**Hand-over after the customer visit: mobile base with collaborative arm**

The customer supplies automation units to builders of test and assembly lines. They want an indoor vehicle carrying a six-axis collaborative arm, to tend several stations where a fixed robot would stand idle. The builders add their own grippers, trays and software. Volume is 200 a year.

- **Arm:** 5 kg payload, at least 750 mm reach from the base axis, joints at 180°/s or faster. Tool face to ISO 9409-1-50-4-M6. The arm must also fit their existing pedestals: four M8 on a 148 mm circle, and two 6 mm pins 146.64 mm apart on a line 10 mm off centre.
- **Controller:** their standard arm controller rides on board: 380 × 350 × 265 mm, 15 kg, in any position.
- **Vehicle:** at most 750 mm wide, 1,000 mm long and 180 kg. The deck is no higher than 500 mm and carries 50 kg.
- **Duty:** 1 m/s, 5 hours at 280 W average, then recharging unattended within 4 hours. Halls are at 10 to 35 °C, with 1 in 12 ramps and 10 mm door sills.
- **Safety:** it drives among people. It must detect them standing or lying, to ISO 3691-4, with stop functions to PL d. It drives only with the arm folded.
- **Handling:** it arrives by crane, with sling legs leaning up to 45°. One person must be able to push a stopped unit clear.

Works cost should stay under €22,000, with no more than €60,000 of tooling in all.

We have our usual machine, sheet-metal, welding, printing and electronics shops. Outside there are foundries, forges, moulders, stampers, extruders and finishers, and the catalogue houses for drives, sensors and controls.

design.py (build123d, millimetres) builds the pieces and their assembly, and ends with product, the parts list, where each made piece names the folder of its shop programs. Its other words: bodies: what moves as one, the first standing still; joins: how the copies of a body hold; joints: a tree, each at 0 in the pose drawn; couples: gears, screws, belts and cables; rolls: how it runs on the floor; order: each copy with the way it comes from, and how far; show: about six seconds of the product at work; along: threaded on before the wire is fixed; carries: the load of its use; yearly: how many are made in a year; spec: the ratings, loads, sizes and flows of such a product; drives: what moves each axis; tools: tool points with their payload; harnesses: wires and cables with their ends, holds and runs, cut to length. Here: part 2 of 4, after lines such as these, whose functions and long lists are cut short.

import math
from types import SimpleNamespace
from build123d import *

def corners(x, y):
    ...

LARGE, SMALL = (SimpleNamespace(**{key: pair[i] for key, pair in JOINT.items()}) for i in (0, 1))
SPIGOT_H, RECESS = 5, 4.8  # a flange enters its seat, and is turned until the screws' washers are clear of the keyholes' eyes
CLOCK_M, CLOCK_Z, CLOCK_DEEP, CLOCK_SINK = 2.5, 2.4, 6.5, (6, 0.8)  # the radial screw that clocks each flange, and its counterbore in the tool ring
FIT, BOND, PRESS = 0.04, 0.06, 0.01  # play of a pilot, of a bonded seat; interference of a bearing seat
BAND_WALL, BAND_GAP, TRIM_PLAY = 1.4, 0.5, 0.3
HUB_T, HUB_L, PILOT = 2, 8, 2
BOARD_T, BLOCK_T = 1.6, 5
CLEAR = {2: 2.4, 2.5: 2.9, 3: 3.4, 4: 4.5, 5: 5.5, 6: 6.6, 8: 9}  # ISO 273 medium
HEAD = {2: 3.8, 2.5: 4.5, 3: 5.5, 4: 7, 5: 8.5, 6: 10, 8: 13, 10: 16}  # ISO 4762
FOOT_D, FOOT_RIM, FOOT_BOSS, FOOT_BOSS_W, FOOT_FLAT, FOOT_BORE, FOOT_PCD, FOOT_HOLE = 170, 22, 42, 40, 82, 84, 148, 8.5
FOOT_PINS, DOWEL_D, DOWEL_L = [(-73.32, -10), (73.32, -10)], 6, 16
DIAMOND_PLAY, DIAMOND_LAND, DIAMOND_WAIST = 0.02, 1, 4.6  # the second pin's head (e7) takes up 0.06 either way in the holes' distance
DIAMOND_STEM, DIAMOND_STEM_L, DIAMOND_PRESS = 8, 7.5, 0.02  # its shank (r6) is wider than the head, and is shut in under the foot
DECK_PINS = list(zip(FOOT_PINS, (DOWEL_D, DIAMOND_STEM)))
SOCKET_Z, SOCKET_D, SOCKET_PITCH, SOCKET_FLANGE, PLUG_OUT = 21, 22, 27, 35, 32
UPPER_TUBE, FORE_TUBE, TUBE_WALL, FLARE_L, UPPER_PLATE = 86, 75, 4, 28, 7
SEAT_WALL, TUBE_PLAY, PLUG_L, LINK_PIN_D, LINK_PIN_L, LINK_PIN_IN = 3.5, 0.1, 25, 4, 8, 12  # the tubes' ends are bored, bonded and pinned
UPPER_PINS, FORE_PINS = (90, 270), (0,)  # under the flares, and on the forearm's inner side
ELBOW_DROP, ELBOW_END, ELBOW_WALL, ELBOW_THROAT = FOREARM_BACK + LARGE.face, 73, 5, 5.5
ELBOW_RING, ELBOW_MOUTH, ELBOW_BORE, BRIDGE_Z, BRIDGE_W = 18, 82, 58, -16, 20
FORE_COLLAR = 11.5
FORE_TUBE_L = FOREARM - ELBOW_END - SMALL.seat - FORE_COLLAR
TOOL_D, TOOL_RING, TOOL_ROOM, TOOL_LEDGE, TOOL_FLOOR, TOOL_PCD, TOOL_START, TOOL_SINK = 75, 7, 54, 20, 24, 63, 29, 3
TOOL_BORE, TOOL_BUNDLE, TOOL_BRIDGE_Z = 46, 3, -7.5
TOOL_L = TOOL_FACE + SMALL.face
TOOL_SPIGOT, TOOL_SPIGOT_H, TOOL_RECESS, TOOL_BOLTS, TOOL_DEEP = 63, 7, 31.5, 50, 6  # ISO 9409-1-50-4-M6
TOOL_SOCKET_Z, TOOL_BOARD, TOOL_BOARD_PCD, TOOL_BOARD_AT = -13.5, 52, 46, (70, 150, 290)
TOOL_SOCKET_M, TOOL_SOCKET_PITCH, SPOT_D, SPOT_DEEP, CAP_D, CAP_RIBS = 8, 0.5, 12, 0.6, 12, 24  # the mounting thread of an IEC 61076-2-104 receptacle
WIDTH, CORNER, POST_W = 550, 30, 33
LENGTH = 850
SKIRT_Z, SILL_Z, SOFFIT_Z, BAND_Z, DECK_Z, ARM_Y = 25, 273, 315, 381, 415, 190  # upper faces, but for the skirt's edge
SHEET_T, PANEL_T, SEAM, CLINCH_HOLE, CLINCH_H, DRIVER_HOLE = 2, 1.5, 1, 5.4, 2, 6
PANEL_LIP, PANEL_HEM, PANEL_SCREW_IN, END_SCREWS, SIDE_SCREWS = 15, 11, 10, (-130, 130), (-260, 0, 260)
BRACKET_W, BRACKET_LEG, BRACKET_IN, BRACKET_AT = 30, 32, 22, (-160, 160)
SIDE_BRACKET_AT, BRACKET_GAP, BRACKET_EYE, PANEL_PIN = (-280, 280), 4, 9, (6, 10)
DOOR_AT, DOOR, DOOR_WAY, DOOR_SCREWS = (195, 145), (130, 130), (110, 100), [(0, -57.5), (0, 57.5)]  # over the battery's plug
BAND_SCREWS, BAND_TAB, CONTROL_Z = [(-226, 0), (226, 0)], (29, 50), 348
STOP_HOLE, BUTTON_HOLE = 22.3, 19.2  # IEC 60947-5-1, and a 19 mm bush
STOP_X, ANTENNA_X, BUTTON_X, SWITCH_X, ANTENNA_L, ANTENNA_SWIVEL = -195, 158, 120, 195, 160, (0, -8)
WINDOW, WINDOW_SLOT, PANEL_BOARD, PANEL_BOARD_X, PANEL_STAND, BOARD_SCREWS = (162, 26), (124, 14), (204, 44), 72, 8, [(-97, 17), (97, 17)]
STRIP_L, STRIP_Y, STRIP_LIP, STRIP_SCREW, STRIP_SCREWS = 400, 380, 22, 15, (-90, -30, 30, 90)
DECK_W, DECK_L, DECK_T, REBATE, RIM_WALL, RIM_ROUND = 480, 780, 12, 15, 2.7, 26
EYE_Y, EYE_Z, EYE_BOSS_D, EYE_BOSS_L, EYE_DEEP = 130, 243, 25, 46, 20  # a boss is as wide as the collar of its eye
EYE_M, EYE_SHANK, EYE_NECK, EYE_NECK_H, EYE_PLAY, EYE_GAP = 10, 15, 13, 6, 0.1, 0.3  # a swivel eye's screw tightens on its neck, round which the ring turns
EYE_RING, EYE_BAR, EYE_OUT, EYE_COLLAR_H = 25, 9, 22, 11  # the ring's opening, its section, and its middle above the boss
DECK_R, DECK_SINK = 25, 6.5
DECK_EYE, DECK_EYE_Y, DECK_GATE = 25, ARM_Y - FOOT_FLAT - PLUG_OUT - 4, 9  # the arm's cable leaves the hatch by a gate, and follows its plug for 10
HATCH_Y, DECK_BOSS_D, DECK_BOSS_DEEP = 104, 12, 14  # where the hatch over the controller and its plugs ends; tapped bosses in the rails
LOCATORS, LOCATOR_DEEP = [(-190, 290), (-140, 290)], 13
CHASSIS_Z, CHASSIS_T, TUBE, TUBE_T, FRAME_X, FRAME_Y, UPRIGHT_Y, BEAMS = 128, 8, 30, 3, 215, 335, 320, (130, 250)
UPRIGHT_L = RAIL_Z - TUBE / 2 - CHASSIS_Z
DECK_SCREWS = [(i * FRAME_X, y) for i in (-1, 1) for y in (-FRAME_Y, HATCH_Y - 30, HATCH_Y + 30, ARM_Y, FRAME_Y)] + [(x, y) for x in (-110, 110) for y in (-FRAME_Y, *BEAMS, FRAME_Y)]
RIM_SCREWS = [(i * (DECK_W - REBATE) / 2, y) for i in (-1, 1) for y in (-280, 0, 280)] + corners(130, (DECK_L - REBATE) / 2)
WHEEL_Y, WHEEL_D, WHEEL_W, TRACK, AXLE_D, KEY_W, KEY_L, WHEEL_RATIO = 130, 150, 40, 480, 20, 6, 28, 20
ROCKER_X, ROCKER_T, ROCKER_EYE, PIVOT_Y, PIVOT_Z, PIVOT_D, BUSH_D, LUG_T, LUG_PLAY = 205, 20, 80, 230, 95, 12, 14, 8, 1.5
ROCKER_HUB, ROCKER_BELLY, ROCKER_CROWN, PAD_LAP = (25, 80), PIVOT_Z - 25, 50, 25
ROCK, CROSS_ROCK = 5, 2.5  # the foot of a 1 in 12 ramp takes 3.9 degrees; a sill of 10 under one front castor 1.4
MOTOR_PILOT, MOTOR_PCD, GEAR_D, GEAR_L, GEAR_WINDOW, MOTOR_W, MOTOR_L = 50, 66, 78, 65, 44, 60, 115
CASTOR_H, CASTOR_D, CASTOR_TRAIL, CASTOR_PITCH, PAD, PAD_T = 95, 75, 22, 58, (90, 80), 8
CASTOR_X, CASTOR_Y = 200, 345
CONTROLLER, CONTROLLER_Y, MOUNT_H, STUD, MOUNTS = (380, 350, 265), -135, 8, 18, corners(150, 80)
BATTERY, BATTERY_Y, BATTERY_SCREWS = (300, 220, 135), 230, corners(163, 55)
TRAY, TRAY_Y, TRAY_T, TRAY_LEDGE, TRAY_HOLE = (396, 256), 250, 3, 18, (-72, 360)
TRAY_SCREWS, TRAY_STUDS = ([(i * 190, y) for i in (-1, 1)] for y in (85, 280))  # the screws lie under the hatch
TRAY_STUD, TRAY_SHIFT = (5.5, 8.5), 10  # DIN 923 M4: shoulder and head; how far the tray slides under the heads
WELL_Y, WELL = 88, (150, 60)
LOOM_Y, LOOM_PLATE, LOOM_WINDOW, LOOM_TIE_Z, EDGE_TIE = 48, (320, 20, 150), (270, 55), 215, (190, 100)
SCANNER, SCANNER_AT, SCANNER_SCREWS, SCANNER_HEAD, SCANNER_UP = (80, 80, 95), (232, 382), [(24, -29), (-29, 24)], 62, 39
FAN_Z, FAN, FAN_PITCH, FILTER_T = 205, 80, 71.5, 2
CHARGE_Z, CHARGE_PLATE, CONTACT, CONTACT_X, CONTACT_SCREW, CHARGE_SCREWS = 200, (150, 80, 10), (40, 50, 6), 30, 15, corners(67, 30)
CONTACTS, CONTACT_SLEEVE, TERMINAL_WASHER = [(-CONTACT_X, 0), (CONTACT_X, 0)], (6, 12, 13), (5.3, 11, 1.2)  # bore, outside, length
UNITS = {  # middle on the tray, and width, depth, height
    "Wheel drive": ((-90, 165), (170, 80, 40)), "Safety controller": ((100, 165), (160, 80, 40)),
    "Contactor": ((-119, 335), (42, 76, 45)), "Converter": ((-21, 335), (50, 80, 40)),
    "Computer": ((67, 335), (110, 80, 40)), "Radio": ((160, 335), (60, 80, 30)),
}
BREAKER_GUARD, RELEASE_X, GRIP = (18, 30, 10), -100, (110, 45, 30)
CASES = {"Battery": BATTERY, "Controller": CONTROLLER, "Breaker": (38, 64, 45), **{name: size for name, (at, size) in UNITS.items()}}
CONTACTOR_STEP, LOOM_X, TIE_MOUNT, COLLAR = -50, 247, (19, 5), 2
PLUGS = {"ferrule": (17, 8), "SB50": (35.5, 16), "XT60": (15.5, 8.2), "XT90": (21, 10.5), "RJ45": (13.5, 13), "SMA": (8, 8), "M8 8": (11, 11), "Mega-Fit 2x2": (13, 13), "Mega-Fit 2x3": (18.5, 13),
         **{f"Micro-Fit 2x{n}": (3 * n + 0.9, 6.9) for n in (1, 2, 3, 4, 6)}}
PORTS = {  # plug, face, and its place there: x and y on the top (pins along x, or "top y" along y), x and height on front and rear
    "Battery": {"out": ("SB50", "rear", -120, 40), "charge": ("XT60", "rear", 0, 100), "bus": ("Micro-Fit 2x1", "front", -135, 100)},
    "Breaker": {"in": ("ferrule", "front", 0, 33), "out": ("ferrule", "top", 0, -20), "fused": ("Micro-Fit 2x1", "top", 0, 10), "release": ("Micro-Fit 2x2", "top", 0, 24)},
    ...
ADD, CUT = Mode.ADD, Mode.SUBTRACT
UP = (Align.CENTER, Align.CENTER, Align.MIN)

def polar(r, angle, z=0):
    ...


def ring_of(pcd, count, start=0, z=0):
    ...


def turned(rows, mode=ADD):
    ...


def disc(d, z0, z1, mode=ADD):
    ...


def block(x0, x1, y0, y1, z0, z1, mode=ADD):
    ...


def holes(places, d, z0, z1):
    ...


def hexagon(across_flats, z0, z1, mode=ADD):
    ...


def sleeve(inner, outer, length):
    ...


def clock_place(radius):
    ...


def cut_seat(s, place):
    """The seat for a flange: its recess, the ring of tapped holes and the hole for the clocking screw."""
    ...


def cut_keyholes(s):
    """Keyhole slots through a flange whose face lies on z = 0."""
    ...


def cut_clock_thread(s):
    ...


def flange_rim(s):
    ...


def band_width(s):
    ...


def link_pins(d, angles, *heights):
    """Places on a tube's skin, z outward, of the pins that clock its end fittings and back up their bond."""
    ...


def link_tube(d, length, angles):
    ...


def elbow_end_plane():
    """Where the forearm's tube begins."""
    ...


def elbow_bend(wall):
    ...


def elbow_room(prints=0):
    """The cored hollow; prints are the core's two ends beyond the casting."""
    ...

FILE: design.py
def make_elbow():
    (bend, pivot), room = elbow_bend(0), elbow_room()
    with BuildPart() as piece:
        add(bend)
        disc(LARGE.branch, pivot.Z, RECESS)
        with Locations(elbow_end_plane()):
            disc(FORE_TUBE, pivot.X - ELBOW_END, -band_width(SMALL))
            disc(FORE_TUBE - 2 * BAND_WALL, -band_width(SMALL), 0)
            disc(FORE_TUBE - 2 * SEAT_WALL - TUBE_PLAY, 0, PLUG_L)
        chamfer(piece.edges().sort_by(Axis.X)[-1], 0.4)
        add(room, mode=CUT)
        cut_seat(LARGE, Location())
        with Locations(elbow_end_plane()):
            holes(link_pins(FORE_TUBE, FORE_PINS, LINK_PIN_IN), LINK_PIN_D, -2 * LINK_PIN_L, 0)
    return piece.part


def cable_bridge(span, bundle):
    """Spans a bore, and grips the wires where their twist through a joint ends"""
    with BuildPart() as piece:
        with BuildSketch():
            Circle(span / 2 + 0.4)
            Rectangle(BRIDGE_W, 2 * span, mode=Mode.INTERSECT)
            Circle(bundle / 2, mode=CUT)
            Rectangle(BRIDGE_W, 0.6, align=(Align.MAX, Align.CENTER), mode=CUT)
        extrude(amount=BLOCK_T)
    return piece.part


def make_elbow_bridge():
    return cable_bridge(ELBOW_MOUTH, SMALL.bundle)


def make_tool_bridge():
    return cable_bridge(TOOL_BORE, TOOL_BUNDLE)


def make_forearm_tube():
    return link_tube(FORE_TUBE, FORE_TUBE_L, FORE_PINS)


def forearm_flange_rows():
    plug, collar, end = FORE_TUBE - 2 * SEAT_WALL - TUBE_PLAY, FORE_TUBE - 2 * BAND_WALL, FORE_COLLAR + PLUG_L
    return [(SMALL.well + 10, 0, 1), *flange_rim(SMALL), (SMALL.neck, FORE_COLLAR - SMALL.skirt), (collar, FORE_COLLAR - SMALL.skirt), (collar, FORE_COLLAR),
            (plug, FORE_COLLAR), (plug, end, 1), (FORE_TUBE - 15, end, 0.5), (FORE_TUBE - 15, FORE_COLLAR + 4), (SMALL.well + 10, FORE_COLLAR + 4, 1)]


def forearm_flange_pins():
    return link_pins(FORE_TUBE, [180 - angle for angle in FORE_PINS], FORE_COLLAR + LINK_PIN_IN)


def make_forearm_flange():
    with BuildPart() as piece:
        turned(forearm_flange_rows())
        cut_keyholes(SMALL)
        cut_clock_thread(SMALL)
        holes(forearm_flange_pins(), LINK_PIN_D, -2 * LINK_PIN_L, 0)
    return piece.part


def tool_ring_rows():
    bore, pilot = TOOL_BORE, -TOOL_RING - PILOT
    return [(bore, pilot, 0.5), (TOOL_ROOM - FIT, pilot, 0.4), (TOOL_ROOM - FIT, -TOOL_RING), (TOOL_D, -TOOL_RING, 0.3), (TOOL_D, RECESS),
            (SMALL.spigot, RECESS, 0.4), (SMALL.spigot, 0), (bore, 0, 0.5)]


def make_tool_ring():
    with BuildPart() as piece:
        turned(tool_ring_rows())
        cut_seat(SMALL, Location())
        holes([clock_place(TOOL_D / 2)], CLOCK_SINK[0], -CLOCK_SINK[1], 1)
        holes(ring_of(TOOL_PCD, 5, TOOL_START), CLEAR[2.5], -TOOL_RING, 0)
        holes(ring_of(TOOL_PCD, 5, TOOL_START), 5, -TOOL_SINK, 0)
    return piece.part


def tool_flange_rows():
    step = TOOL_SPIGOT_H - TOOL_L
    return [(0, TOOL_DEEP - TOOL_L), (TOOL_RECESS, TOOL_DEEP - TOOL_L), (TOOL_RECESS, -TOOL_L, 0.5), (TOOL_SPIGOT, -TOOL_L, 0.5), (TOOL_SPIGOT, step),
            (TOOL_D, step, 1.5), (TOOL_D, -TOOL_RING, 0.3), (TOOL_ROOM, -TOOL_RING, 0.4), (TOOL_ROOM, -TOOL_LEDGE), (TOOL_ROOM - 14, -TOOL_LEDGE),
            (TOOL_ROOM - 14, -TOOL_FLOOR), (0, -TOOL_FLOOR)]


def tool_socket_plane():
    return Plane((TOOL_D / 2 - SPOT_DEEP, 0, TOOL_SOCKET_Z), x_dir=(0, 1, 0), z_dir=(1, 0, 0))


def make_tool_flange():
    with BuildPart() as piece:
        turned(tool_flange_rows())
        holes(ring_of(TOOL_BOLTS, 4, 45), 6, -TOOL_L, TOOL_DEEP + 2 - TOOL_L)
        holes(ring_of(TOOL_BOLTS, 1), 6, -TOOL_L, TOOL_DEEP - TOOL_L)  # H7 pin hole
        holes(ring_of(TOOL_PCD, 5, TOOL_START), 2.5, -TOOL_RING - 8, -TOOL_RING)
        holes([polar(TOOL_BOARD_PCD / 2, a) for a in TOOL_BOARD_AT], 2, -TOOL_LEDGE - 6.5, -TOOL_LEDGE)
        holes([tool_socket_plane()], TOOL_SOCKET_M, -12, 0)
        holes([tool_socket_plane()], SPOT_D, 0, 1)
    return piece.part


def make_tool_board():
    with BuildPart() as piece:
        disc(TOOL_BOARD, 0, BOARD_T)
        holes([polar(TOOL_BOARD_PCD / 2, a) for a in TOOL_BOARD_AT], 2.2, 0, BOARD_T)
    return piece.part


def make_tool_socket():
    with BuildPart() as piece:
        turned([(0, -8.5), (TOOL_SOCKET_M, -8.5, 0.5), (TOOL_SOCKET_M, 0), (10.5, 0), (10.5, 2.5, 0.4), (8, 2.5), (8, 10, 0.5), (5.6, 10), (5.6, 6), (0, 6)])
    return piece.part


def make_socket_cap():
    """The knurled cap that closes the tool's socket."""
    with BuildPart() as piece:
        turned([(8, 4), (CAP_D, 4, 0.5), (CAP_D, 12, 0.8), (0, 12), (0, 10), (8, 10)])
        with PolarLocations(CAP_D / 2, CAP_RIBS, 180 / CAP_RIBS):
            Box(0.6, 0.6, 12, rotation=(0, 0, 45), align=UP, mode=CUT)
    return piece.part


def make_arm_socket():
    with BuildPart() as piece:
        with BuildSketch():
            RectangleRounded(SOCKET_FLANGE, SOCKET_FLANGE, 4)
        extrude(amount=3)
        disc(SOCKET_D - 0.4, -16, 14)
        holes(corners(SOCKET_PITCH / 2, SOCKET_PITCH / 2), CLEAR[3], 0, 3)
    return piece.part


def make_arm_plug():
    """Angled plug; its cable leaves along -y, down through the deck."""
    with BuildPart() as piece:
        turned([(SOCKET_D - 0.4, 7), (31, 7, 1.5), (31, 19, 1.5), (26, 19), (26, 46, 4), (0, 46), (0, 14), (SOCKET_D - 0.4, 14)])
        hexagon(28.5, 0, 46, Mode.INTERSECT)  # the flats of its coupling nut
        with Locations(Location((0, 0, PLUG_OUT), (90, 0, 0))):
            disc(18, 0, 19)
    return piece.part


# ---- Screws

def shank(m, length):
    return [(0, -length), (m, -length, 0.1 * m), (m, 0)]


def make_cap_screw(m, length):
    with BuildPart() as piece:
        turned([*shank(m, length), (HEAD[m], 0), (HEAD[m], m, 0.1 * m), (0, m)])
        hexagon(0.8 * m, 0.45 * m, m, CUT)
    return piece.part


def make_hexagon_screw(s):
    """With its captive washer, whose face is the origin."""
    (across_flats, height), (washer, thick) = s.link_head, s.link_washer
    with BuildPart() as piece:
        turned([*shank(s.link_m, s.link_l - thick), (washer, 0), (washer, thick), (0, thick)])
        hexagon(across_flats, thick, thick + height)
    return piece.part


def make_set_screw(m, length):
    with BuildPart() as piece:
        turned([*shank(m, length), (0, 0)])
        hexagon(0.45 * m, -0.6 * m, 0, CUT)
    return piece.part


def make_button_screw(m, length):
    with BuildPart() as piece:
        turned([*shank(m, length), (1.9 * m, 0), (1.9 * m, 0.08 * m), (1.7 * m, 0.23 * m), (1.3 * m, 0.42 * m), (0.8 * m, 0.55 * m), (0, 0.55 * m)])
        hexagon(0.62 * m, 0.2 * m, 0.55 * m, CUT)
    return piece.part


# ---- Vehicle: welded frame

def body_outline():
    RectangleRounded(WIDTH - 2 * SHEET_T, LENGTH - 2 * SHEET_T, CORNER - SHEET_T)


def upright_holes():
    with Locations(*corners(FRAME_X, UPRIGHT_Y)):
        RectangleRounded(TUBE + 0.4, TUBE + 0.4, TUBE_T + 1, mode=CUT)


def along_edges(inset, on_ends, on_sides=()):
    return [(x, j * (LENGTH / 2 - inset)) for j in (-1, 1) for x in on_ends] + [(i * (WIDTH / 2 - inset), y) for i in (-1, 1) for y in on_sides]


def make_chassis_plate():
    with BuildPart() as piece:
        with BuildSketch():
            body_outline()
            with Locations((-WIDTH / 2, WHEEL_Y), (WIDTH / 2, WHEEL_Y)):  # open, so that a wheel comes off sideways
                RectangleRounded(WIDTH - TRACK + WHEEL_W + 6, WHEEL_D - 10, 5, mode=CUT)
                RectangleRounded(WIDTH - 2 * (ROCKER_X - GEAR_L) + ROCKER_T + 10, GEAR_WINDOW, 10, mode=CUT)  # the gearbox rises into this
            with Locations((0, WELL_Y)):
                SlotOverall(*WELL, mode=CUT)
            with Locations((0, CONTROLLER_Y)):
                RectangleRounded(220, 200, 30, mode=CUT)
        extrude(amount=CHASSIS_T)
        holes([(x, y + CONTROLLER_Y) for x, y in MOUNTS], CLEAR[6], 0, CHASSIS_T)
        holes([(x, y + BATTERY_Y) for x, y in BATTERY_SCREWS], 6, 0, CHASSIS_T)
        holes(along_edges(BRACKET_IN, BRACKET_AT, SIDE_BRACKET_AT), 5, 0, CHASSIS_T)
    return piece.part


def slot_screws():
    return along_edges(PANEL_SCREW_IN, END_SCREWS, SIDE_SCREWS) + along_edges(LENGTH / 2 - STRIP_Y - STRIP_SCREW, STRIP_SCREWS)


def make_sill():
    """The floor of the scanners' slot."""
    with BuildPart() as piece:
        with BuildSketch():
            body_outline()
            upright_holes()
            with Locations((0, -LENGTH / 2), (0, LENGTH / 2)):  # room for the panels' bends
                Rectangle(WIDTH - 2 * POST_W, 4 * PANEL_T, mode=CUT)
            with Locations((-WIDTH / 2, 0), (WIDTH / 2, 0)):
                Rectangle(4 * PANEL_T, LENGTH - 2 * POST_W, mode=CUT)
            with Locations((0, CONTROLLER_Y + 3)):
                RectangleRounded(CONTROLLER[0] + 10, CONTROLLER[1] + 14, 5, mode=CUT)
            RectangleRounded(TRAY[0] - 2 * TRAY_LEDGE, TRAY_Y + TRAY[1] / 2 - 4, 5, align=(Align.CENTER, Align.MIN), mode=CUT)
        extrude(amount=SHEET_T)
        holes(slot_screws() + TRAY_SCREWS + TRAY_STUDS, CLINCH_HOLE, 0, SHEET_T)
        with PolarLocations(0, 2), Locations(SCANNER_AT):
            disc(SCANNER_HEAD + 1, 0, SHEET_T, CUT)
            holes(SCANNER_SCREWS, CLEAR[3], 0, SHEET_T)
    return piece.part


def make_soffit():
    """The slot's ceiling, on which the front band's cables run."""
    with BuildPart() as piece:
        with BuildSketch():
            body_outline()
            upright_holes()
            RectangleRounded(2 * FRAME_X - TUBE + 10, 2 * STRIP_Y - 4, 5, mode=CUT)
        extrude(amount=SHEET_T)
        holes(slot_screws() + [(Vector(SCANNER_AT) + Vector(p)) * i for i in (-1, 1) for p in SCANNER_SCREWS], DRIVER_HOLE, 0, SHEET_T)
    return piece.part


def frame_tube(length, bosses=()):
    with BuildPart() as piece:
        with BuildSketch(Plane.YZ):
            RectangleRounded(TUBE, TUBE, TUBE_T + 1)
            RectangleRounded(TUBE - 2 * TUBE_T, TUBE - 2 * TUBE_T, 1, mode=CUT)
        extrude(amount=length / 2, both=True)
        for x in bosses:
            with Locations((x, 0, TUBE / 2)):  # the countersink takes the weld
                CounterSinkHole(DECK_BOSS_D / 2 + 0.1, DECK_BOSS_D / 2 + 2, TUBE / 2, 90)
    return piece.part


def make_upright():
    return frame_tube(UPRIGHT_L)


def make_side_rail():
    return frame_tube(2 * FRAME_Y + TUBE, [y for x, y in DECK_SCREWS if x == FRAME_X])


def make_eye_rail():
    """Joins two uprights behind the side panel, and carries the lifting eyes' bosses"""
    return frame_tube(2 * UPRIGHT_Y - TUBE)


def make_cross_rail():
    return frame_tube(2 * FRAME_X - TUBE, [x for x, y in DECK_SCREWS if y == BEAMS[0]])


def tapped_boss(d, length, m, deep):
    with BuildPart() as piece:
        disc(d, 0, length)
        disc(m, length - deep, length, CUT)
    return piece.part


def make_deck_boss():
    """Stands on a rail's lower wall; it is welded to the upper one, and dressed flush."""
    return tapped_boss(DECK_BOSS_D, TUBE - TUBE_T, 6, DECK_BOSS_DEEP)


def make_slot_wall():
    with BuildPart() as piece:
        Box(2 * UPRIGHT_Y - TUBE, SOFFIT_Z - SHEET_T - SILL_Z, SHEET_T, align=UP)
    return piece.part


def make_eye_boss():
    return tapped_boss(EYE_BOSS_D, EYE_BOSS_L, EYE_M, EYE_DEEP)


def make_pivot_lug():
    high = CHASSIS_Z - CHASSIS_T - PIVOT_Z
    with BuildPart() as piece:
        with BuildSketch():
            Circle(20)
            Rectangle(40, high, align=(Align.CENTER, Align.MIN))
        extrude(amount=LUG_T)
        disc(PIVOT_D, 0, LUG_T, CUT)  # H7
    return piece.part


# ---- Vehicle: bent sheet. A fold is the corners of the sheet's middle line, its thickness and its inner radius.

def folded(fold, width):
    path, thick, radius = fold
    with BuildSketch(mode=Mode.PRIVATE) as section:
        with BuildLine():
            FilletPolyline(*path, radius=radius + thick / 2)
        trace(line_width=thick)
    extrude(section.sketch, width / 2, both=True)


def across(x, y, z):
    """Where a hole stands in a flange that is square to y."""
    return Location((x, y, z), (-90, 0, 0))


def on_skin(y, z=0):
    """A place on a panel's outer face, z outward."""
    return Plane((0, y, z), x_dir=(0, 0, 1), z_dir=(-1, 0, 0)).location


MID, THIN = SHEET_T / 2, PANEL_T / 2
POST_FOLD = ([(POST_W, MID), (MID, MID), (MID, POST_W)], SHEET_T, CORNER - SHEET_T)
SURROUND_FOLD = ([(POST_W, MID - LENGTH / 2), (MID, MID - LENGTH / 2), (MID, LENGTH / 2 - MID), (POST_W, LENGTH / 2 - MID)], SHEET_T, CORNER - SHEET_T)
PANEL_FOLD = ([(PANEL_HEM, SKIRT_Z + THIN), (THIN, SKIRT_Z + THIN), (THIN, SILL_Z + THIN), (PANEL_LIP, SILL_Z + THIN)], PANEL_T, PANEL_T)
BAND_FOLD = ([(PANEL_LIP, SOFFIT_Z + MID), (MID, SOFFIT_Z + MID), (MID, BAND_Z - MID), (PANEL_LIP, BAND_Z - MID)], SHEET_T, SHEET_T)
BRACKET_FOLD = ([(MID, -BRACKET_LEG), (MID, -MID), (BRACKET_LEG, -MID)], SHEET_T, SHEET_T)
STRIP_FOLD = ([(STRIP_LIP, MID), (MID, MID), (MID, SOFFIT_Z - SHEET_T - SILL_Z - CLINCH_H - SEAM)], SHEET_T, SHEET_T)
LOOM_FOLD = ([(-LOOM_PLATE[0] / 2, LOOM_PLATE[1]), (-LOOM_PLATE[0] / 2, MID), (LOOM_PLATE[0] / 2, MID), (LOOM_PLATE[0] / 2, LOOM_PLATE[1])], SHEET_T, SHEET_T)
POST_H, SURROUND_H = SILL_Z + PANEL_T - SKIRT_Z, BAND_Z - SOFFIT_Z + SHEET_T
END_W, SIDE_W = WIDTH - 2 * (POST_W + SEAM), LENGTH - 2 * (POST_W + SEAM)


def make_corner_post():
    with BuildPart() as piece:
        folded(POST_FOLD, POST_H)
    return piece.part


def make_surround():
    with BuildPart() as piece:
        folded(SURROUND_FOLD, SURROUND_H)
    return piece.part


def make_loom_plate():
    """Stands behind the controller, and holds the cables that pass it"""
    with BuildPart() as piece:
        folded(LOOM_FOLD, LOOM_PLATE[2])
        with BuildSketch(Plane.XZ):
            with Locations((0, 15 + (LOOM_WINDOW[1] - LOOM_PLATE[2]) / 2)):
                RectangleRounded(*LOOM_WINDOW, 10)
        extrude(amount=-SHEET_T, mode=CUT)
    return piece.part


def lower_panel(width, screws, scanner):
    folded(PANEL_FOLD, width)
    holes([across(WIDTH / 2 - SCANNER_AT[0], SILL_Z, scanner)], SCANNER_HEAD + 1, 0, PANEL_T)  # the lip gives way to the scanner's head
    holes([across(PANEL_SCREW_IN, SILL_Z, z) for z in screws], CLEAR[4], 0, PANEL_T)


def make_front_panel():
    with BuildPart() as piece:
        lower_panel(END_W, END_SCREWS, -SCANNER_AT[0])
    return piece.part


def make_rear_panel():
    with BuildPart() as piece:
        lower_panel(END_W, END_SCREWS, -SCANNER_AT[0])
        with BuildSketch(Plane(on_skin(CHARGE_Z))):  # window round the charging contacts
            RectangleRounded(2 * CONTACT_X + CONTACT[0] + 16, CONTACT[1] + 16, 6)
            with Locations(*CHARGE_SCREWS):
                Circle(CLEAR[4] / 2)
        extrude(amount=-PANEL_T, mode=CUT)
        with BuildSketch(Plane(on_skin(*DOOR_AT))):
            RectangleRounded(*DOOR_WAY, 10)
            with Locations(*DOOR_SCREWS):
                Circle(CLINCH_HOLE / 2)
        extrude(amount=-PANEL_T, mode=CUT)
    return piece.part


def make_battery_door():
    """Behind it the battery is plugged in last, and unplugged first"""
    with BuildPart() as piece:
        with BuildSketch():
            RectangleRounded(*DOOR, 8)
        extrude(amount=PANEL_T)
        holes(DOOR_SCREWS, CLEAR[4], 0, PANEL_T)
    return piece.part


def make_side_panel():
    with BuildPart() as piece:
        lower_panel(SIDE_W, SIDE_SCREWS, SCANNER_AT[1])
        holes([on_skin(EYE_Z, z) for z in (-EYE_Y, EYE_Y)], EYE_BOSS_D + 5, -PANEL_T, 0)
        with BuildSketch(Plane(on_skin(FAN_Z))):  # vent
            with GridLocations(0, 8, 1, 8):
                SlotOverall(58, 4.5)
            with GridLocations(FAN_PITCH, FAN_PITCH, 2, 2):
                Circle(CLEAR[4] / 2)
        extrude(amount=-PANEL_T, mode=CUT)
    return piece.part


def upper_band():
    folded(BAND_FOLD, END_W)
    with Locations(on_skin(CONTROL_Z)):
        holes(BAND_SCREWS, CLEAR[4], -SHEET_T, 0)
        holes([(STOP_X, 0)], STOP_HOLE, -SHEET_T, 0)


def make_rear_band():
    """With the second stop button, the breaker's handle and the brake release"""
    with BuildPart() as piece:
        upper_band()
        with BuildSketch(Plane(on_skin(CONTROL_Z))):
            RectangleRounded(BREAKER_GUARD[1] + 1, BREAKER_GUARD[0] + 1, 2)
            with Locations(*[(y, x) for x, y in unit_screws("Breaker")]):
                Circle(CLEAR[4] / 2)
            with Locations((RELEASE_X, 0)):
                Circle(BUTTON_HOLE / 2)
        extrude(amount=-SHEET_T, mode=CUT)
    return piece.part


def make_button_band():
    with BuildPart() as piece:
        upper_band()
        with BuildSketch(Plane(on_skin(CONTROL_Z))):
            SlotOverall(*WINDOW_SLOT)
            with Locations(*BOARD_SCREWS):
                Circle(CLEAR[3] / 2)
            with Locations((SWITCH_X, 0)):
                Rectangle(30, 22)
            for x, d in ((ANTENNA_X, 6.5), (BUTTON_X, BUTTON_HOLE), (PANEL_BOARD_X, 4.2)):  # SMA socket, button, clinch standoff
                with Locations((-x, 0), (x, 0)):
                    Circle(d / 2)
        extrude(amount=-SHEET_T, mode=CUT)
    return piece.part


def make_band_tab():
    """Reaches from the surround behind a band's end, for its screw"""
    with BuildPart() as piece:
        with BuildSketch():
            with Locations((WIDTH / 2 - CORNER - BAND_SCREWS[1][0], 0)):
                RectangleRounded(*BAND_TAB, 1, align=(Align.MAX, Align.CENTER))
        extrude(amount=SHEET_T)
        disc(CLINCH_HOLE, 0, SHEET_T, CUT)
    return piece.part


def make_panel_bracket():
    with BuildPart() as piece:
        folded(BRACKET_FOLD, BRACKET_W)
        holes([across(BRACKET_IN - PANEL_T, -SHEET_T, 0)], BRACKET_EYE, 0, SHEET_T)
    return piece.part


def make_slot_strip():
    with BuildPart() as piece:
        folded(STRIP_FOLD, STRIP_L)
        holes([across(STRIP_SCREW, 0, z) for z in STRIP_SCREWS], CLEAR[4], 0, SHEET_T)
    return piece.part


# ---- Vehicle: deck and fittings

def deck_plate(y0, y1):
    with BuildPart() as piece:
        with BuildSketch(Plane.XY.offset(-DECK_T)):
            RectangleRounded(DECK_W, DECK_L, DECK_R)
        extrude(amount=DECK_T - RIM_WALL)
        with BuildSketch():
            RectangleRounded(DECK_W - 2 * REBATE, DECK_L - 2 * REBATE, DECK_R - REBATE)
        extrude(amount=-RIM_WALL)
        holes(DECK_SCREWS + LOCATORS, CLEAR[6], -DECK_T, 0)
        holes(DECK_SCREWS, 11, -DECK_SINK, 0)
        holes(RIM_SCREWS, 4, -DECK_T, 0)
        with Locations((0, ARM_Y)):
            holes(ring_of(FOOT_PCD, 4, 45), 8, -DECK_T, 0)
            for spot, d in DECK_PINS:
                holes([spot], d, -DOWEL_L / 2, 0)  # H7
                drill = d - 0.2
                with Locations((*spot, -DOWEL_L / 2 - 0.3 * drill)):  # the drill's point
                    Cone(0, drill / 2, 0.3 * drill, align=UP, mode=CUT)
        holes([(0, DECK_EYE_Y)], DECK_EYE, -DECK_T, 0)
        block(-DECK_GATE / 2, DECK_GATE / 2, HATCH_Y, DECK_EYE_Y, -DECK_T, 0, CUT)
        block(-DECK_W, DECK_W, y0, y1, -DECK_T, 0, Mode.INTERSECT)
    return piece.part


def make_deck():
    return deck_plate(HATCH_Y, DECK_L)


def make_deck_hatch():
    """With the rim off it draws forward, while the arm stays bolted down. It uncovers the controller, a hand's room at its plugs, and the tray's screws."""
    return deck_plate(-DECK_L, HATCH_Y - SEAM)

def rim_body(wall=0, depth=DECK_Z - BAND_Z - SEAM):
    """The deck's rounded rim as a solid, its top on z = 0; less its wall, it is the forming tool."""
    with BuildPart() as body:
        for z in (-depth, -wall):
            inset = wall + (z + DECK_Z - BAND_Z) * math.tan(math.radians(2))
            with BuildSketch(Plane.XY.offset(z)):
                RectangleRounded(WIDTH - 2 * inset, LENGTH - 2 * inset, CORNER - inset)
        loft(ruled=True)
        fillet(body.edges().group_by(Axis.Z)[-1], RIM_ROUND - wall)
    return body.part


def make_deck_rim():
    outer, inner = rim_body(), rim_body(RIM_WALL)
    with BuildPart() as piece:
        add(outer)
        add(inner, mode=CUT)
        with BuildSketch():
            RectangleRounded(DECK_W - 2 * REBATE + 2, DECK_L - 2 * REBATE + 2, DECK_R - REBATE + 1)
        extrude(amount=-RIM_WALL, mode=CUT)
        holes(RIM_SCREWS, 5, -RIM_WALL, 0)
    return piece.part


def locator_rows():
    return [(0, 0), (32, 0, 0.5), (32, 14, 2), (10, 14), (10, 18), (5, 22), (0, 22)]


def make_locator():
    """A peg that locates a workpiece tray; the tray stands on the deck on feet of its own."""
    with BuildPart() as piece:
        turned(locator_rows())
        disc(6, 0, LOCATOR_DEEP, CUT)
    return piece.part


def unit_screws(name):
    return [(0, j * (CASES[name][1] / 2 - 10)) for j in (-1, 1)]


def units_on_tray():
    second = (UNITS["Contactor"][0][0] + CONTACTOR_STEP, UNITS["Contactor"][0][1])
    return [(name, at) for name, (at, size) in UNITS.items()] + [("Contactor", second)]


def make_tray():
    with BuildPart() as piece:
        with BuildSketch():
            RectangleRounded(*TRAY, 6)
            with Locations(*[(math.copysign(TRAY[0] - TRAY_LEDGE, x) / 2, y - 10 - TRAY_Y) for x, y in TRAY_SCREWS]):  # ears
                RectangleRounded(TRAY_LEDGE, TRAY[1] / 2, 6, align=(Align.CENTER, Align.MIN))
            with Locations(*[(x, y + TRAY_SHIFT - TRAY_Y) for x, y in TRAY_STUDS]):  # keyholes
                Circle(TRAY_STUD[1] / 2 + 0.5, mode=CUT)
                with Locations((0, -TRAY_SHIFT / 2)):
                    SlotCenterToCenter(TRAY_SHIFT, TRAY_STUD[0] + 0.5, 90, mode=CUT)
        extrude(amount=TRAY_T)
        with Locations((0, -TRAY_Y)):
            holes(TRAY_SCREWS + [(at[0] + x, at[1] + y) for name, at in units_on_tray() for x, y in unit_screws(name)], CLEAR[4], 0, TRAY_T)
            holes([TRAY_HOLE], 25, 0, TRAY_T)
    return piece.part


def make_window():
    with BuildPart() as piece:
        with BuildSketch():
            SlotOverall(*WINDOW)
        extrude(amount=SHEET_T)
    return piece.part


def make_panel_board():
    with BuildPart() as piece:
        with BuildSketch():
            RectangleRounded(*PANEL_BOARD, 2)
        extrude(amount=BOARD_T)
        holes([(-PANEL_BOARD_X, 0), (PANEL_BOARD_X, 0), *BOARD_SCREWS], 3.2, 0, BOARD_T)
    return piece.part


def make_charging_plate():
    with BuildPart() as piece:
        with BuildSketch():
            RectangleRounded(*CHARGE_PLATE[:2], 8)
        extrude(amount=CHARGE_PLATE[2])
        holes(CHARGE_SCREWS, 4, 0, CHARGE_PLATE[2])
        holes(corners(CONTACT_X, CONTACT_SCREW), CLEAR[5], 0, CHARGE_PLATE[2])
        holes(CONTACTS, CONTACT_SLEEVE[1] + 0.5, 0, CHARGE_PLATE[2])
    return piece.part


def make_charging_contact():
    with BuildPart() as piece:
        with BuildSketch():
            RectangleRounded(*CONTACT[:2], 4)
        extrude(amount=CONTACT[2])
        holes([(0, j * CONTACT_SCREW) for j in (-1, 0, 1)], 5, 0, CONTACT[2])
    return piece.part


def make_contact_sleeve():
    """Stands through the plate, so that the lug is clamped on copper all the way to the contact."""
    return sleeve(*CONTACT_SLEEVE)


# ---- Vehicle: rockers

def rocker_top(reach, travel):
    """A rocker's top falls away from its pivot, and meets the chassis plate at either end of the travel."""
    return reach, round(CHASSIS_Z - CHASSIS_T - abs(reach) * math.tan(math.radians(travel)), 1)


def rocker_nose(reach, travel):
    """Up a castor pad's edge, over the pad, and back along the top."""
    return [(reach, CASTOR_H), (reach, CASTOR_H + PAD_T), (reach + PAD_LAP, CASTOR_H + PAD_T), rocker_top(reach + PAD_LAP, travel), rocker_top(ROCKER_CROWN, travel)]


def make_side_rocker():
    """Carries a drive wheel and a rear castor; the wheel takes 53% of the pivot's load."""
    axle = WHEEL_Y - PIVOT_Y
    with BuildPart() as piece:
        with BuildSketch():
            Polygon((axle, 55), (0, ROCKER_BELLY), *rocker_nose(CASTOR_Y - PAD[1] / 2 - PIVOT_Y, ROCK), rocker_top(-ROCKER_CROWN, ROCK), rocker_top(axle, ROCK), align=None)
            with Locations((axle, WHEEL_D / 2)):
                Circle(ROCKER_EYE / 2)
        extrude(amount=ROCKER_T / 2, both=True)
        holes([(0, PIVOT_Z)], BUSH_D, -ROCKER_T, ROCKER_T)
        with Locations((axle, WHEEL_D / 2)):
            disc(MOTOR_PILOT, -ROCKER_T, ROCKER_T, CUT)
            holes(ring_of(MOTOR_PCD, 4, 45), CLEAR[6], -ROCKER_T, ROCKER_T)
    return piece.part


def make_cross_rocker():
    """Carries both front castors, so that all six wheels bear on a twisted floor."""
    half = rocker_nose(CASTOR_X - PAD[0] / 2, CROSS_ROCK)
    with BuildPart() as piece:
        with BuildSketch():
            Polygon((0, ROCKER_BELLY), *half, *((-x, z) for x, z in half[::-1]), align=None)
        extrude(amount=ROCKER_T / 2, both=True)
        holes([(0, PIVOT_Z)], ROCKER_HUB[0] + 0.3, -ROCKER_T, ROCKER_T)
    return piece.part


def make_rocker_hub():
    """Sets the cross rocker's bushes far apart, against a knock on one castor."""
    return sleeve(BUSH_D, *ROCKER_HUB)  # H7


def make_castor_pad():
    with BuildPart() as piece:
        with BuildSketch():
            RectangleRounded(*PAD, 6)
        extrude(amount=PAD_T)
        holes(corners(CASTOR_PITCH / 2, CASTOR_PITCH / 2), 6, 0, PAD_T)
    return piece.part


# ---- Vehicle: bought running gear

def make_wheel_motor():
    with BuildPart() as piece:
        turned([(0, -GEAR_L), (GEAR_D, -GEAR_L, 2), (GEAR_D, 0, 1), (MOTOR_PILOT - FIT, 0), (MOTOR_PILOT - FIT, ROCKER_T - 2, 1), (AXLE_D + 5.2, ROCKER_T - 2), (AXLE_D + 5.2, -30.2), (0, -30.2)])
        with BuildSketch(Plane.XY.offset(-GEAR_L)):
            RectangleRounded(MOTOR_W, MOTOR_W, 8)
        extrude(amount=-MOTOR_L)
        holes(ring_of(MOTOR_PCD, 4, 45), 6, -14, 0)
    return piece.part


HUB_Z = (TRACK - WHEEL_W + ROCKER_T) / 2 - ROCKER_X  # from the gear's face to the wheel


def key_place():
    return Plane((0, AXLE_D / 2 - 3.5, HUB_Z + WHEEL_W / 2), x_dir=(0, 0, 1), z_dir=(0, 1, 0))


def make_wheel_shaft():
    end = HUB_Z + WHEEL_W - 0.5
    with BuildPart() as piece:
        turned([(0, -30), (AXLE_D + 5, -30), (AXLE_D + 5, HUB_Z), (AXLE_D - 0.02, HUB_Z), (AXLE_D - 0.02, end, 0.8), (6, end), (6, end - 18), (0, end - 18)])
        with BuildSketch(key_place()):
            SlotOverall(KEY_L, KEY_W)
        extrude(amount=KEY_W, mode=CUT)
    return piece.part


def make_key():
    with BuildPart() as piece:
        with BuildSketch():
            SlotOverall(KEY_L, KEY_W)  # DIN 6885 A
        extrude(amount=KEY_W)
    return piece.part


def make_drive_wheel():
    rim = WHEEL_D - 34
    with BuildPart() as piece:
        turned([(AXLE_D, 0, 0.5), (40, 0, 1), (40, 14), (rim, 14), (rim, 0), (WHEEL_D, 0, 3), (WHEEL_D, WHEEL_W, 3), (rim, WHEEL_W), (rim, 26), (40, 26), (40, WHEEL_W, 1), (AXLE_D, WHEEL_W)])
        block(-KEY_W / 2, KEY_W / 2, 0, AXLE_D / 2 + 2.8, 0, WHEEL_W, CUT)
    return piece.part


def make_castor_plate():
    with BuildPart() as piece:
        with BuildSketch(Plane.XY.offset(CASTOR_H)):
            RectangleRounded(75, 75, 6)
        extrude(amount=-4)
        disc(24, CASTOR_H - 12, CASTOR_H - 4)
        holes(corners(CASTOR_PITCH / 2, CASTOR_PITCH / 2), CLEAR[6], CASTOR_H - 4, CASTOR_H)
    return piece.part


def castor_axle():
    return Location((0, CASTOR_TRAIL, CASTOR_D / 2), (0, 90, 0))


def make_castor_fork():
    crown = CASTOR_H - 15
    with BuildPart() as piece:
        with BuildSketch(Plane.YZ):
            Polygon((-20, crown), (CASTOR_TRAIL - 8, CASTOR_D / 2 - 8), (CASTOR_TRAIL + 9, CASTOR_D / 2 - 8), (20, crown), align=None)
        extrude(amount=16, both=True)
        block(-12.8, 12.8, -CASTOR_D, CASTOR_D, 0, crown, CUT)
        disc(54, crown, CASTOR_H - 4.1)
        disc(24.1, CASTOR_H - 12.1, CASTOR_H, CUT)
        with Locations(castor_axle()):
            disc(8, -18, 18)
    return piece.part


def make_castor_wheel():
    with BuildPart() as piece:
        turned([(8.1, -12.5), (CASTOR_D, -12.5, 2.5), (CASTOR_D, 12.5, 2.5), (8.1, 12.5)])
    return piece.part


def make_bush():
    with BuildPart() as piece:
        turned([(PIVOT_D + 0.05, -8), (BUSH_D + 0.05, -8, 0.4), (BUSH_D + 0.05, 0), (20, 0), (20, 1), (PIVOT_D + 0.05, 1)])
    return piece.part


def pivot_length(hub):
    return hub + 2 * (LUG_PLAY + LUG_T) + 1


def make_shoulder_screw(d, length):
    """ISO 7379, its origin at the shoulder's end."""
    m, thread, relief, wide, head, high, key = {6: (5, 9.5, 3.86, 2, 10, 4.5, 3), 12: (10, 16, 7.91, 3, 18, 8, 6)}[d]
    with BuildPart() as piece:
        turned([(0, -thread), (m, -thread, 0.09 * m), (m, -wide), (relief, -wide), (relief, 0), (d, 0, 0.03 * d), (d, length - 2), (0.94 * d, length - 2),
                (0.94 * d, length), (head, length), (head, length + high, 0.04 * head), (0, length + high)])
        hexagon(key, length + 0.4 * high, length + high, CUT)
    return piece.part


def make_tray_stud():
    (shoulder, head), neck = TRAY_STUD, TRAY_T + 0.1
    with BuildPart() as piece:
        turned([*shank(4, 6), (shoulder, 0), (shoulder, neck), (head, neck), (head, neck + 2.4, 0.5), (0, neck + 2.4)])
        block(-head, head, -0.5, 0.5, neck + 1.2, neck + 2.4, CUT)
    return piece.part


def make_nut(m, across_flats, height):
    with BuildPart() as piece:
        hexagon(across_flats, 0, height)
        disc(m, 0, height, CUT)
    return piece.part


def make_clinch_nut():
    with BuildPart() as piece:
        turned([(4, -0.9), (CLINCH_HOLE, -0.9), (CLINCH_HOLE, 0), (7.9, 0), (7.9, CLINCH_H), (4, CLINCH_H)])
    return piece.part


def make_tow_eye():
    """The ring of a swivel eye bolt to EN 1677-1: it turns into the pull, and leans on its collar."""
    with BuildPart() as piece:
        with Locations(Location((0, 0, EYE_OUT), (90, 0, 0))):
            Torus((EYE_RING + EYE_BAR) / 2, EYE_BAR / 2)
        turned([(0, EYE_GAP), (EYE_BOSS_D, EYE_GAP, 0.5), (EYE_BOSS_D - 2, EYE_COLLAR_H, 1), (0, EYE_COLLAR_H)])
        disc(EYE_NECK + EYE_PLAY, 0, EYE_NECK_H, CUT)
        disc(HEAD[EYE_M] + 0.5, EYE_NECK_H - EYE_PLAY, EYE_OUT, CUT)
    return piece.part


def make_tow_eye_screw():
    """Captive in its ring, and tightened to 10 N m with the key that comes with it"""
    top = EYE_COLLAR_H + 1
    with BuildPart() as piece:
        turned([*shank(EYE_M, EYE_SHANK), (EYE_NECK, 0), (EYE_NECK, EYE_NECK_H), (HEAD[EYE_M], EYE_NECK_H), (HEAD[EYE_M], top, 1), (0, top)])
        hexagon(6, top - 4.5, top, CUT)
    return piece.part


def make_dowel():
    with BuildPart() as piece:
        turned([(0, 0), (DOWEL_D, 0, 0.5), (DOWEL_D, DOWEL_L, 0.5), (0, DOWEL_L)])
    return piece.part


def make_diamond_pin():
    """Clocks the foot about the round dowel; its two lands stand square to the line between the pins"""
    stem, head = DIAMOND_STEM + DIAMOND_PRESS, DOWEL_D - DIAMOND_PLAY
    flank = [(DIAMOND_LAND / 2, -head / 2), (DIAMOND_WAIST / 2, 0), (DIAMOND_LAND / 2, head / 2)]
    with BuildPart() as piece:
        turned([(0, 0), (stem, 0, 0.5), (stem, DIAMOND_STEM_L), (head, DIAMOND_STEM_L), (head, DOWEL_L, 0.5), (0, DOWEL_L)])
        with BuildSketch(Plane.XY.offset(DIAMOND_STEM_L)):
            Circle(DOWEL_D)
            Polygon(*flank, *[(-x, -y) for x, y in flank], mode=CUT)
        extrude(amount=DOWEL_L - DIAMOND_STEM_L, mode=CUT)
    return piece.part


# ---- Vehicle: bought electrics

def case(size, radius=3):
    with BuildSketch(mode=Mode.PRIVATE) as plan:
        RectangleRounded(*size[:2], radius)
    extrude(plan.sketch, size[2])


def make_controller():
    with BuildPart() as piece:
        case(CONTROLLER, 8)
        with Locations(*[(i * CONTROLLER[0] / 2, 80, z) for i in (-1, 1) for z in range(30, 120, 10)]):
            Box(6, 110, 4, mode=CUT)
        with Locations(*[(0, j * (CONTROLLER[1] / 2 - GRIP[1]), CONTROLLER[2]) for j in (-1, 1)]):  # two sunk handles
            Box(GRIP[0], GRIP[1] + 10, 2 * GRIP[2], mode=CUT)
            block(-GRIP[0] / 2, GRIP[0] / 2, -5, 5, -8, 0)
        holes(MOUNTS, 6, 0, STUD + 2)
        sockets("Controller")
    return piece.part


def make_rubber_mount():
    with BuildPart() as piece:
        turned([*shank(6, STUD), (20, 0), (20, MOUNT_H), (6, MOUNT_H), (6, MOUNT_H + STUD, 0.6), (0, MOUNT_H + STUD)])
    return piece.part


def make_battery():
    with BuildPart() as piece:
        Box(*BATTERY, align=UP)
        fillet(piece.edges().filter_by(Axis.Y).group_by(Axis.Z)[-1], 4)
        case((BATTERY[0] + 50, BATTERY[1], 2))
        holes(BATTERY_SCREWS, CLEAR[6], 0, 2)
        sockets("Battery")
    return piece.part


def make_unit(name, fins=0):
    width, depth, height = CASES[name]
    with BuildPart() as piece:
        case((width, depth, height))
        for k in range(fins):
            block(-width, width, depth / 2 - 6 - 6 * k, depth / 2 - 3 - 6 * k, height - 5, height, CUT)
        holes(unit_screws(name), 4, 0, 8)
        sockets(name)
    return piece.part


def make_breaker():
    """Its handle stands through the rear band, in a guard that takes a padlock."""
    body, (width, length, height) = make_unit("Breaker"), BREAKER_GUARD
    with BuildPart() as piece:
        add(body)
        case((width, length, -height), 2)
        block(2 - width / 2, width / 2 - 2, -length, length, -height, -3, CUT)
        holes([Location((0, -3, 3.5 - height), (0, 90, 0))], 4, -width, width)
        block(-5, 5, 2, 7, -height, 0)
    return piece.part


def make_scanner():
    with BuildPart() as piece:
        with BuildSketch():
            RectangleRounded(*SCANNER[:2], CORNER - SHEET_T)
        extrude(amount=SCANNER_UP - SCANNER[2])
        turned([(0, 0), (SCANNER_HEAD, 0), (SCANNER_HEAD, 12), (SCANNER_HEAD - 5, SCANNER_UP, 1.5), (0, SCANNER_UP)])
        holes(SCANNER_SCREWS, 3, -8, 0)
    return piece.part


def make_fan_frame():
    with BuildPart() as piece:
        case((FAN, FAN, 25), 4)
        disc(FAN - 3.6, 0, 25, CUT)
        disc(35, 0, 3)
        with PolarLocations(0, 2, 45, 180):
            block(-FAN / 2, FAN / 2, -1.5, 1.5, 0, 3)
        disc(8, 3, 18)
        holes(corners(FAN_PITCH / 2, FAN_PITCH / 2), 4, 0, 25)
    return piece.part


def make_fan_rotor():
    with BuildPart() as piece:
        disc(35, 3.3, 23)
        with PolarLocations(26, 7):
            with Locations(Location((0, 0, 14), (40, 0, 0))):
                Box(21, 20, 1)
        disc(8.1, 3, 18, CUT)
    return piece.part


def make_fan_filter():
    with BuildPart() as piece:
        case((FAN, FAN, FILTER_T), 4)
        with GridLocations(16, 16, 4, 4):
            block(-7, 7, -7, 7, 0, FILTER_T, CUT)
        holes(corners(FAN_PITCH / 2, FAN_PITCH / 2), CLEAR[4], 0, FILTER_T)
    return piece.part


def make_stop_button():
    with BuildPart() as piece:
        turned([(0, -40), (21, -40), (21, -13), (22, -13), (22, 0), (29.5, 0), (29.5, 8, 1), (18, 8), (18, 14), (32, 14, 1), (32, 22), (26, 26), (14, 28), (0, 28)])
    return piece.part


def make_push_button():
    with BuildPart() as piece:
        turned([(0, -30), (17, -30), (17, -16), (19, -16), (19, 0), (23, 0), (23, 2, 1), (16, 2), (16, 1), (15, 1), (15, 2.5, 0.5), (0, 2.5)])
    return piece.part


def make_release_switch():
    with BuildPart() as piece:
        turned([(0, -30), (17, -30), (17, -16), (19, -16), (19, 0), (23, 0), (23, 3, 1), (0, 3)])
        block(-0.8, 0.8, -4, 4, -10, 3, CUT)
    return piece.part


def make_power_switch():
    with BuildPart() as piece:
        case((35, 25, 2.2), 1.5)
        block(-15, 15, -11, 11, -20, 0)
        with BuildSketch(Plane.XZ):
            Polygon((-13, 2), (13, 2), (13, 7), (0, 4), (-13, 3.5), align=None)
            Polygon((-15.5, -SHEET_T), (-15, -8), (15, -8), (15.5, -SHEET_T), align=None)  # snap wings
        extrude(amount=9, both=True)
    return piece.part


def make_antenna():
    with BuildPart() as piece:
        turned([(0, -12), (6.35, -12), (6.35, 0), (12, 0), (12, 22, 2), (0, 22)])
        with Locations(Location((0, 0, 16), (-90, 0, 0))):
            disc(13, -8, 45)
            with Locations((0, 0, 45)):
                Cone(5, 2.5, ANTENNA_L - 45, align=UP)
        fillet(piece.edges().sort_by(Axis.Y)[-1], 2)
    return piece.part


def make_grommet(hole, bore, thick):
    with BuildPart() as piece:
        turned([(bore, -1.5, 0.8), (hole + 3, -1.5, 0.8), (hole + 3, 0), (hole, 0), (hole, thick), (hole + 3, thick), (hole + 3, thick + 1.5, 0.8), (bore, thick + 1.5, 0.8)])
    return piece.part


def make_tie_mount():
    side, height = TIE_MOUNT
    with BuildPart() as piece:
        case((side, side, 1.5), 1.5)
        block(-4.5, 4.5, -3, 3, 0, height)
        block(-2.5, 2.5, -3, 3, 1.5, height - 1.5, CUT)
    return piece.part


def port_place(unit, face, u, v):
    width, depth, height = CASES[unit]
    if face.startswith("top"):
        return Location((u, v, height), (0, 0, 0 if face == "top" else 90))
    side = 1 if face == "rear" else -1
    return Location((u, side * depth / 2, v), (-90 * side, 0, 0))


def sockets(unit):
    for plug, *where in PORTS[unit].values():
        w, h = PLUGS[plug]
        with Locations(port_place(unit, *where)):
            Box(w + 3, h + 3, COLLAR, align=UP)
            if plug == "ferrule":
                holes([(-4.5, 0), (4.5, 0)], 4.5, 0, COLLAR)
            else:
                Box(w + 0.4, h + 0.4, COLLAR, align=UP, mode=CUT)


# ---- Where each copy stands, what it moves with, and the order in which it goes in

PLACES, BODIES, JOINS, JOINTS, COUPLES, DRIVES = {}, {"base": []}, [], [], [], []
FLIP = Rot(180, 0, 0)
X, Y, Z = Vector(1, 0, 0), Vector(0, 1, 0), Vector(0, 0, 1)


def point(place, *local):
    return [round(v, 3) for v in (place * Pos(*local)).position]


def way(place, local=Z):
    return [round(v, 5) for v in (place * Pos(local)).position - place.position]


def facing(origin, x_dir, z_dir):
    return Plane(origin, x_dir=x_dir, z_dir=z_dir).location


def fit(piece, place, body="base", **joined):
    """Enters one copy, and its joins to copies that are there."""
    PLACES.setdefault(piece, []).append(place)
    name = f"{piece}-{len(PLACES[piece])}"
    BODIES.setdefault(body, []).append(name)
    for how, others in joined.items():
        JOINS.extend([name, other, how] for other in ([others] if isinstance(others, str) else others))
    return name


def fit_at(piece, place, spots, z, body="base", flip=False):
    return [fit(piece, place * Pos(*Vector(spot) + Z * z) * (FLIP if flip else Location()), body) for spot in spots]


def put(names, direction=None, travel=40, **more):
    step = {"put": [names] if isinstance(names, str) else list(names), **more}
    return step if direction is None else {**step, "from": list(direction), "travel": travel}


def group(name, *steps):
    return {"group": name, "steps": list(steps)}


def hinge(name, on, moves, place, **more):
    JOINTS.append({"name": name, "type": "hinge", "on": on, "moves": moves, "at": point(place, 0, 0, 0), "axis": way(place), **more})


def cap_screw(m, length):
    return f"Cap screw M{m}x{length}"


def clocked(seat, outside, body, length=6):
    return put(fit(cap_screw(CLOCK_M, length), seat * clock_place(outside / 2), body), way(seat, X), 10)
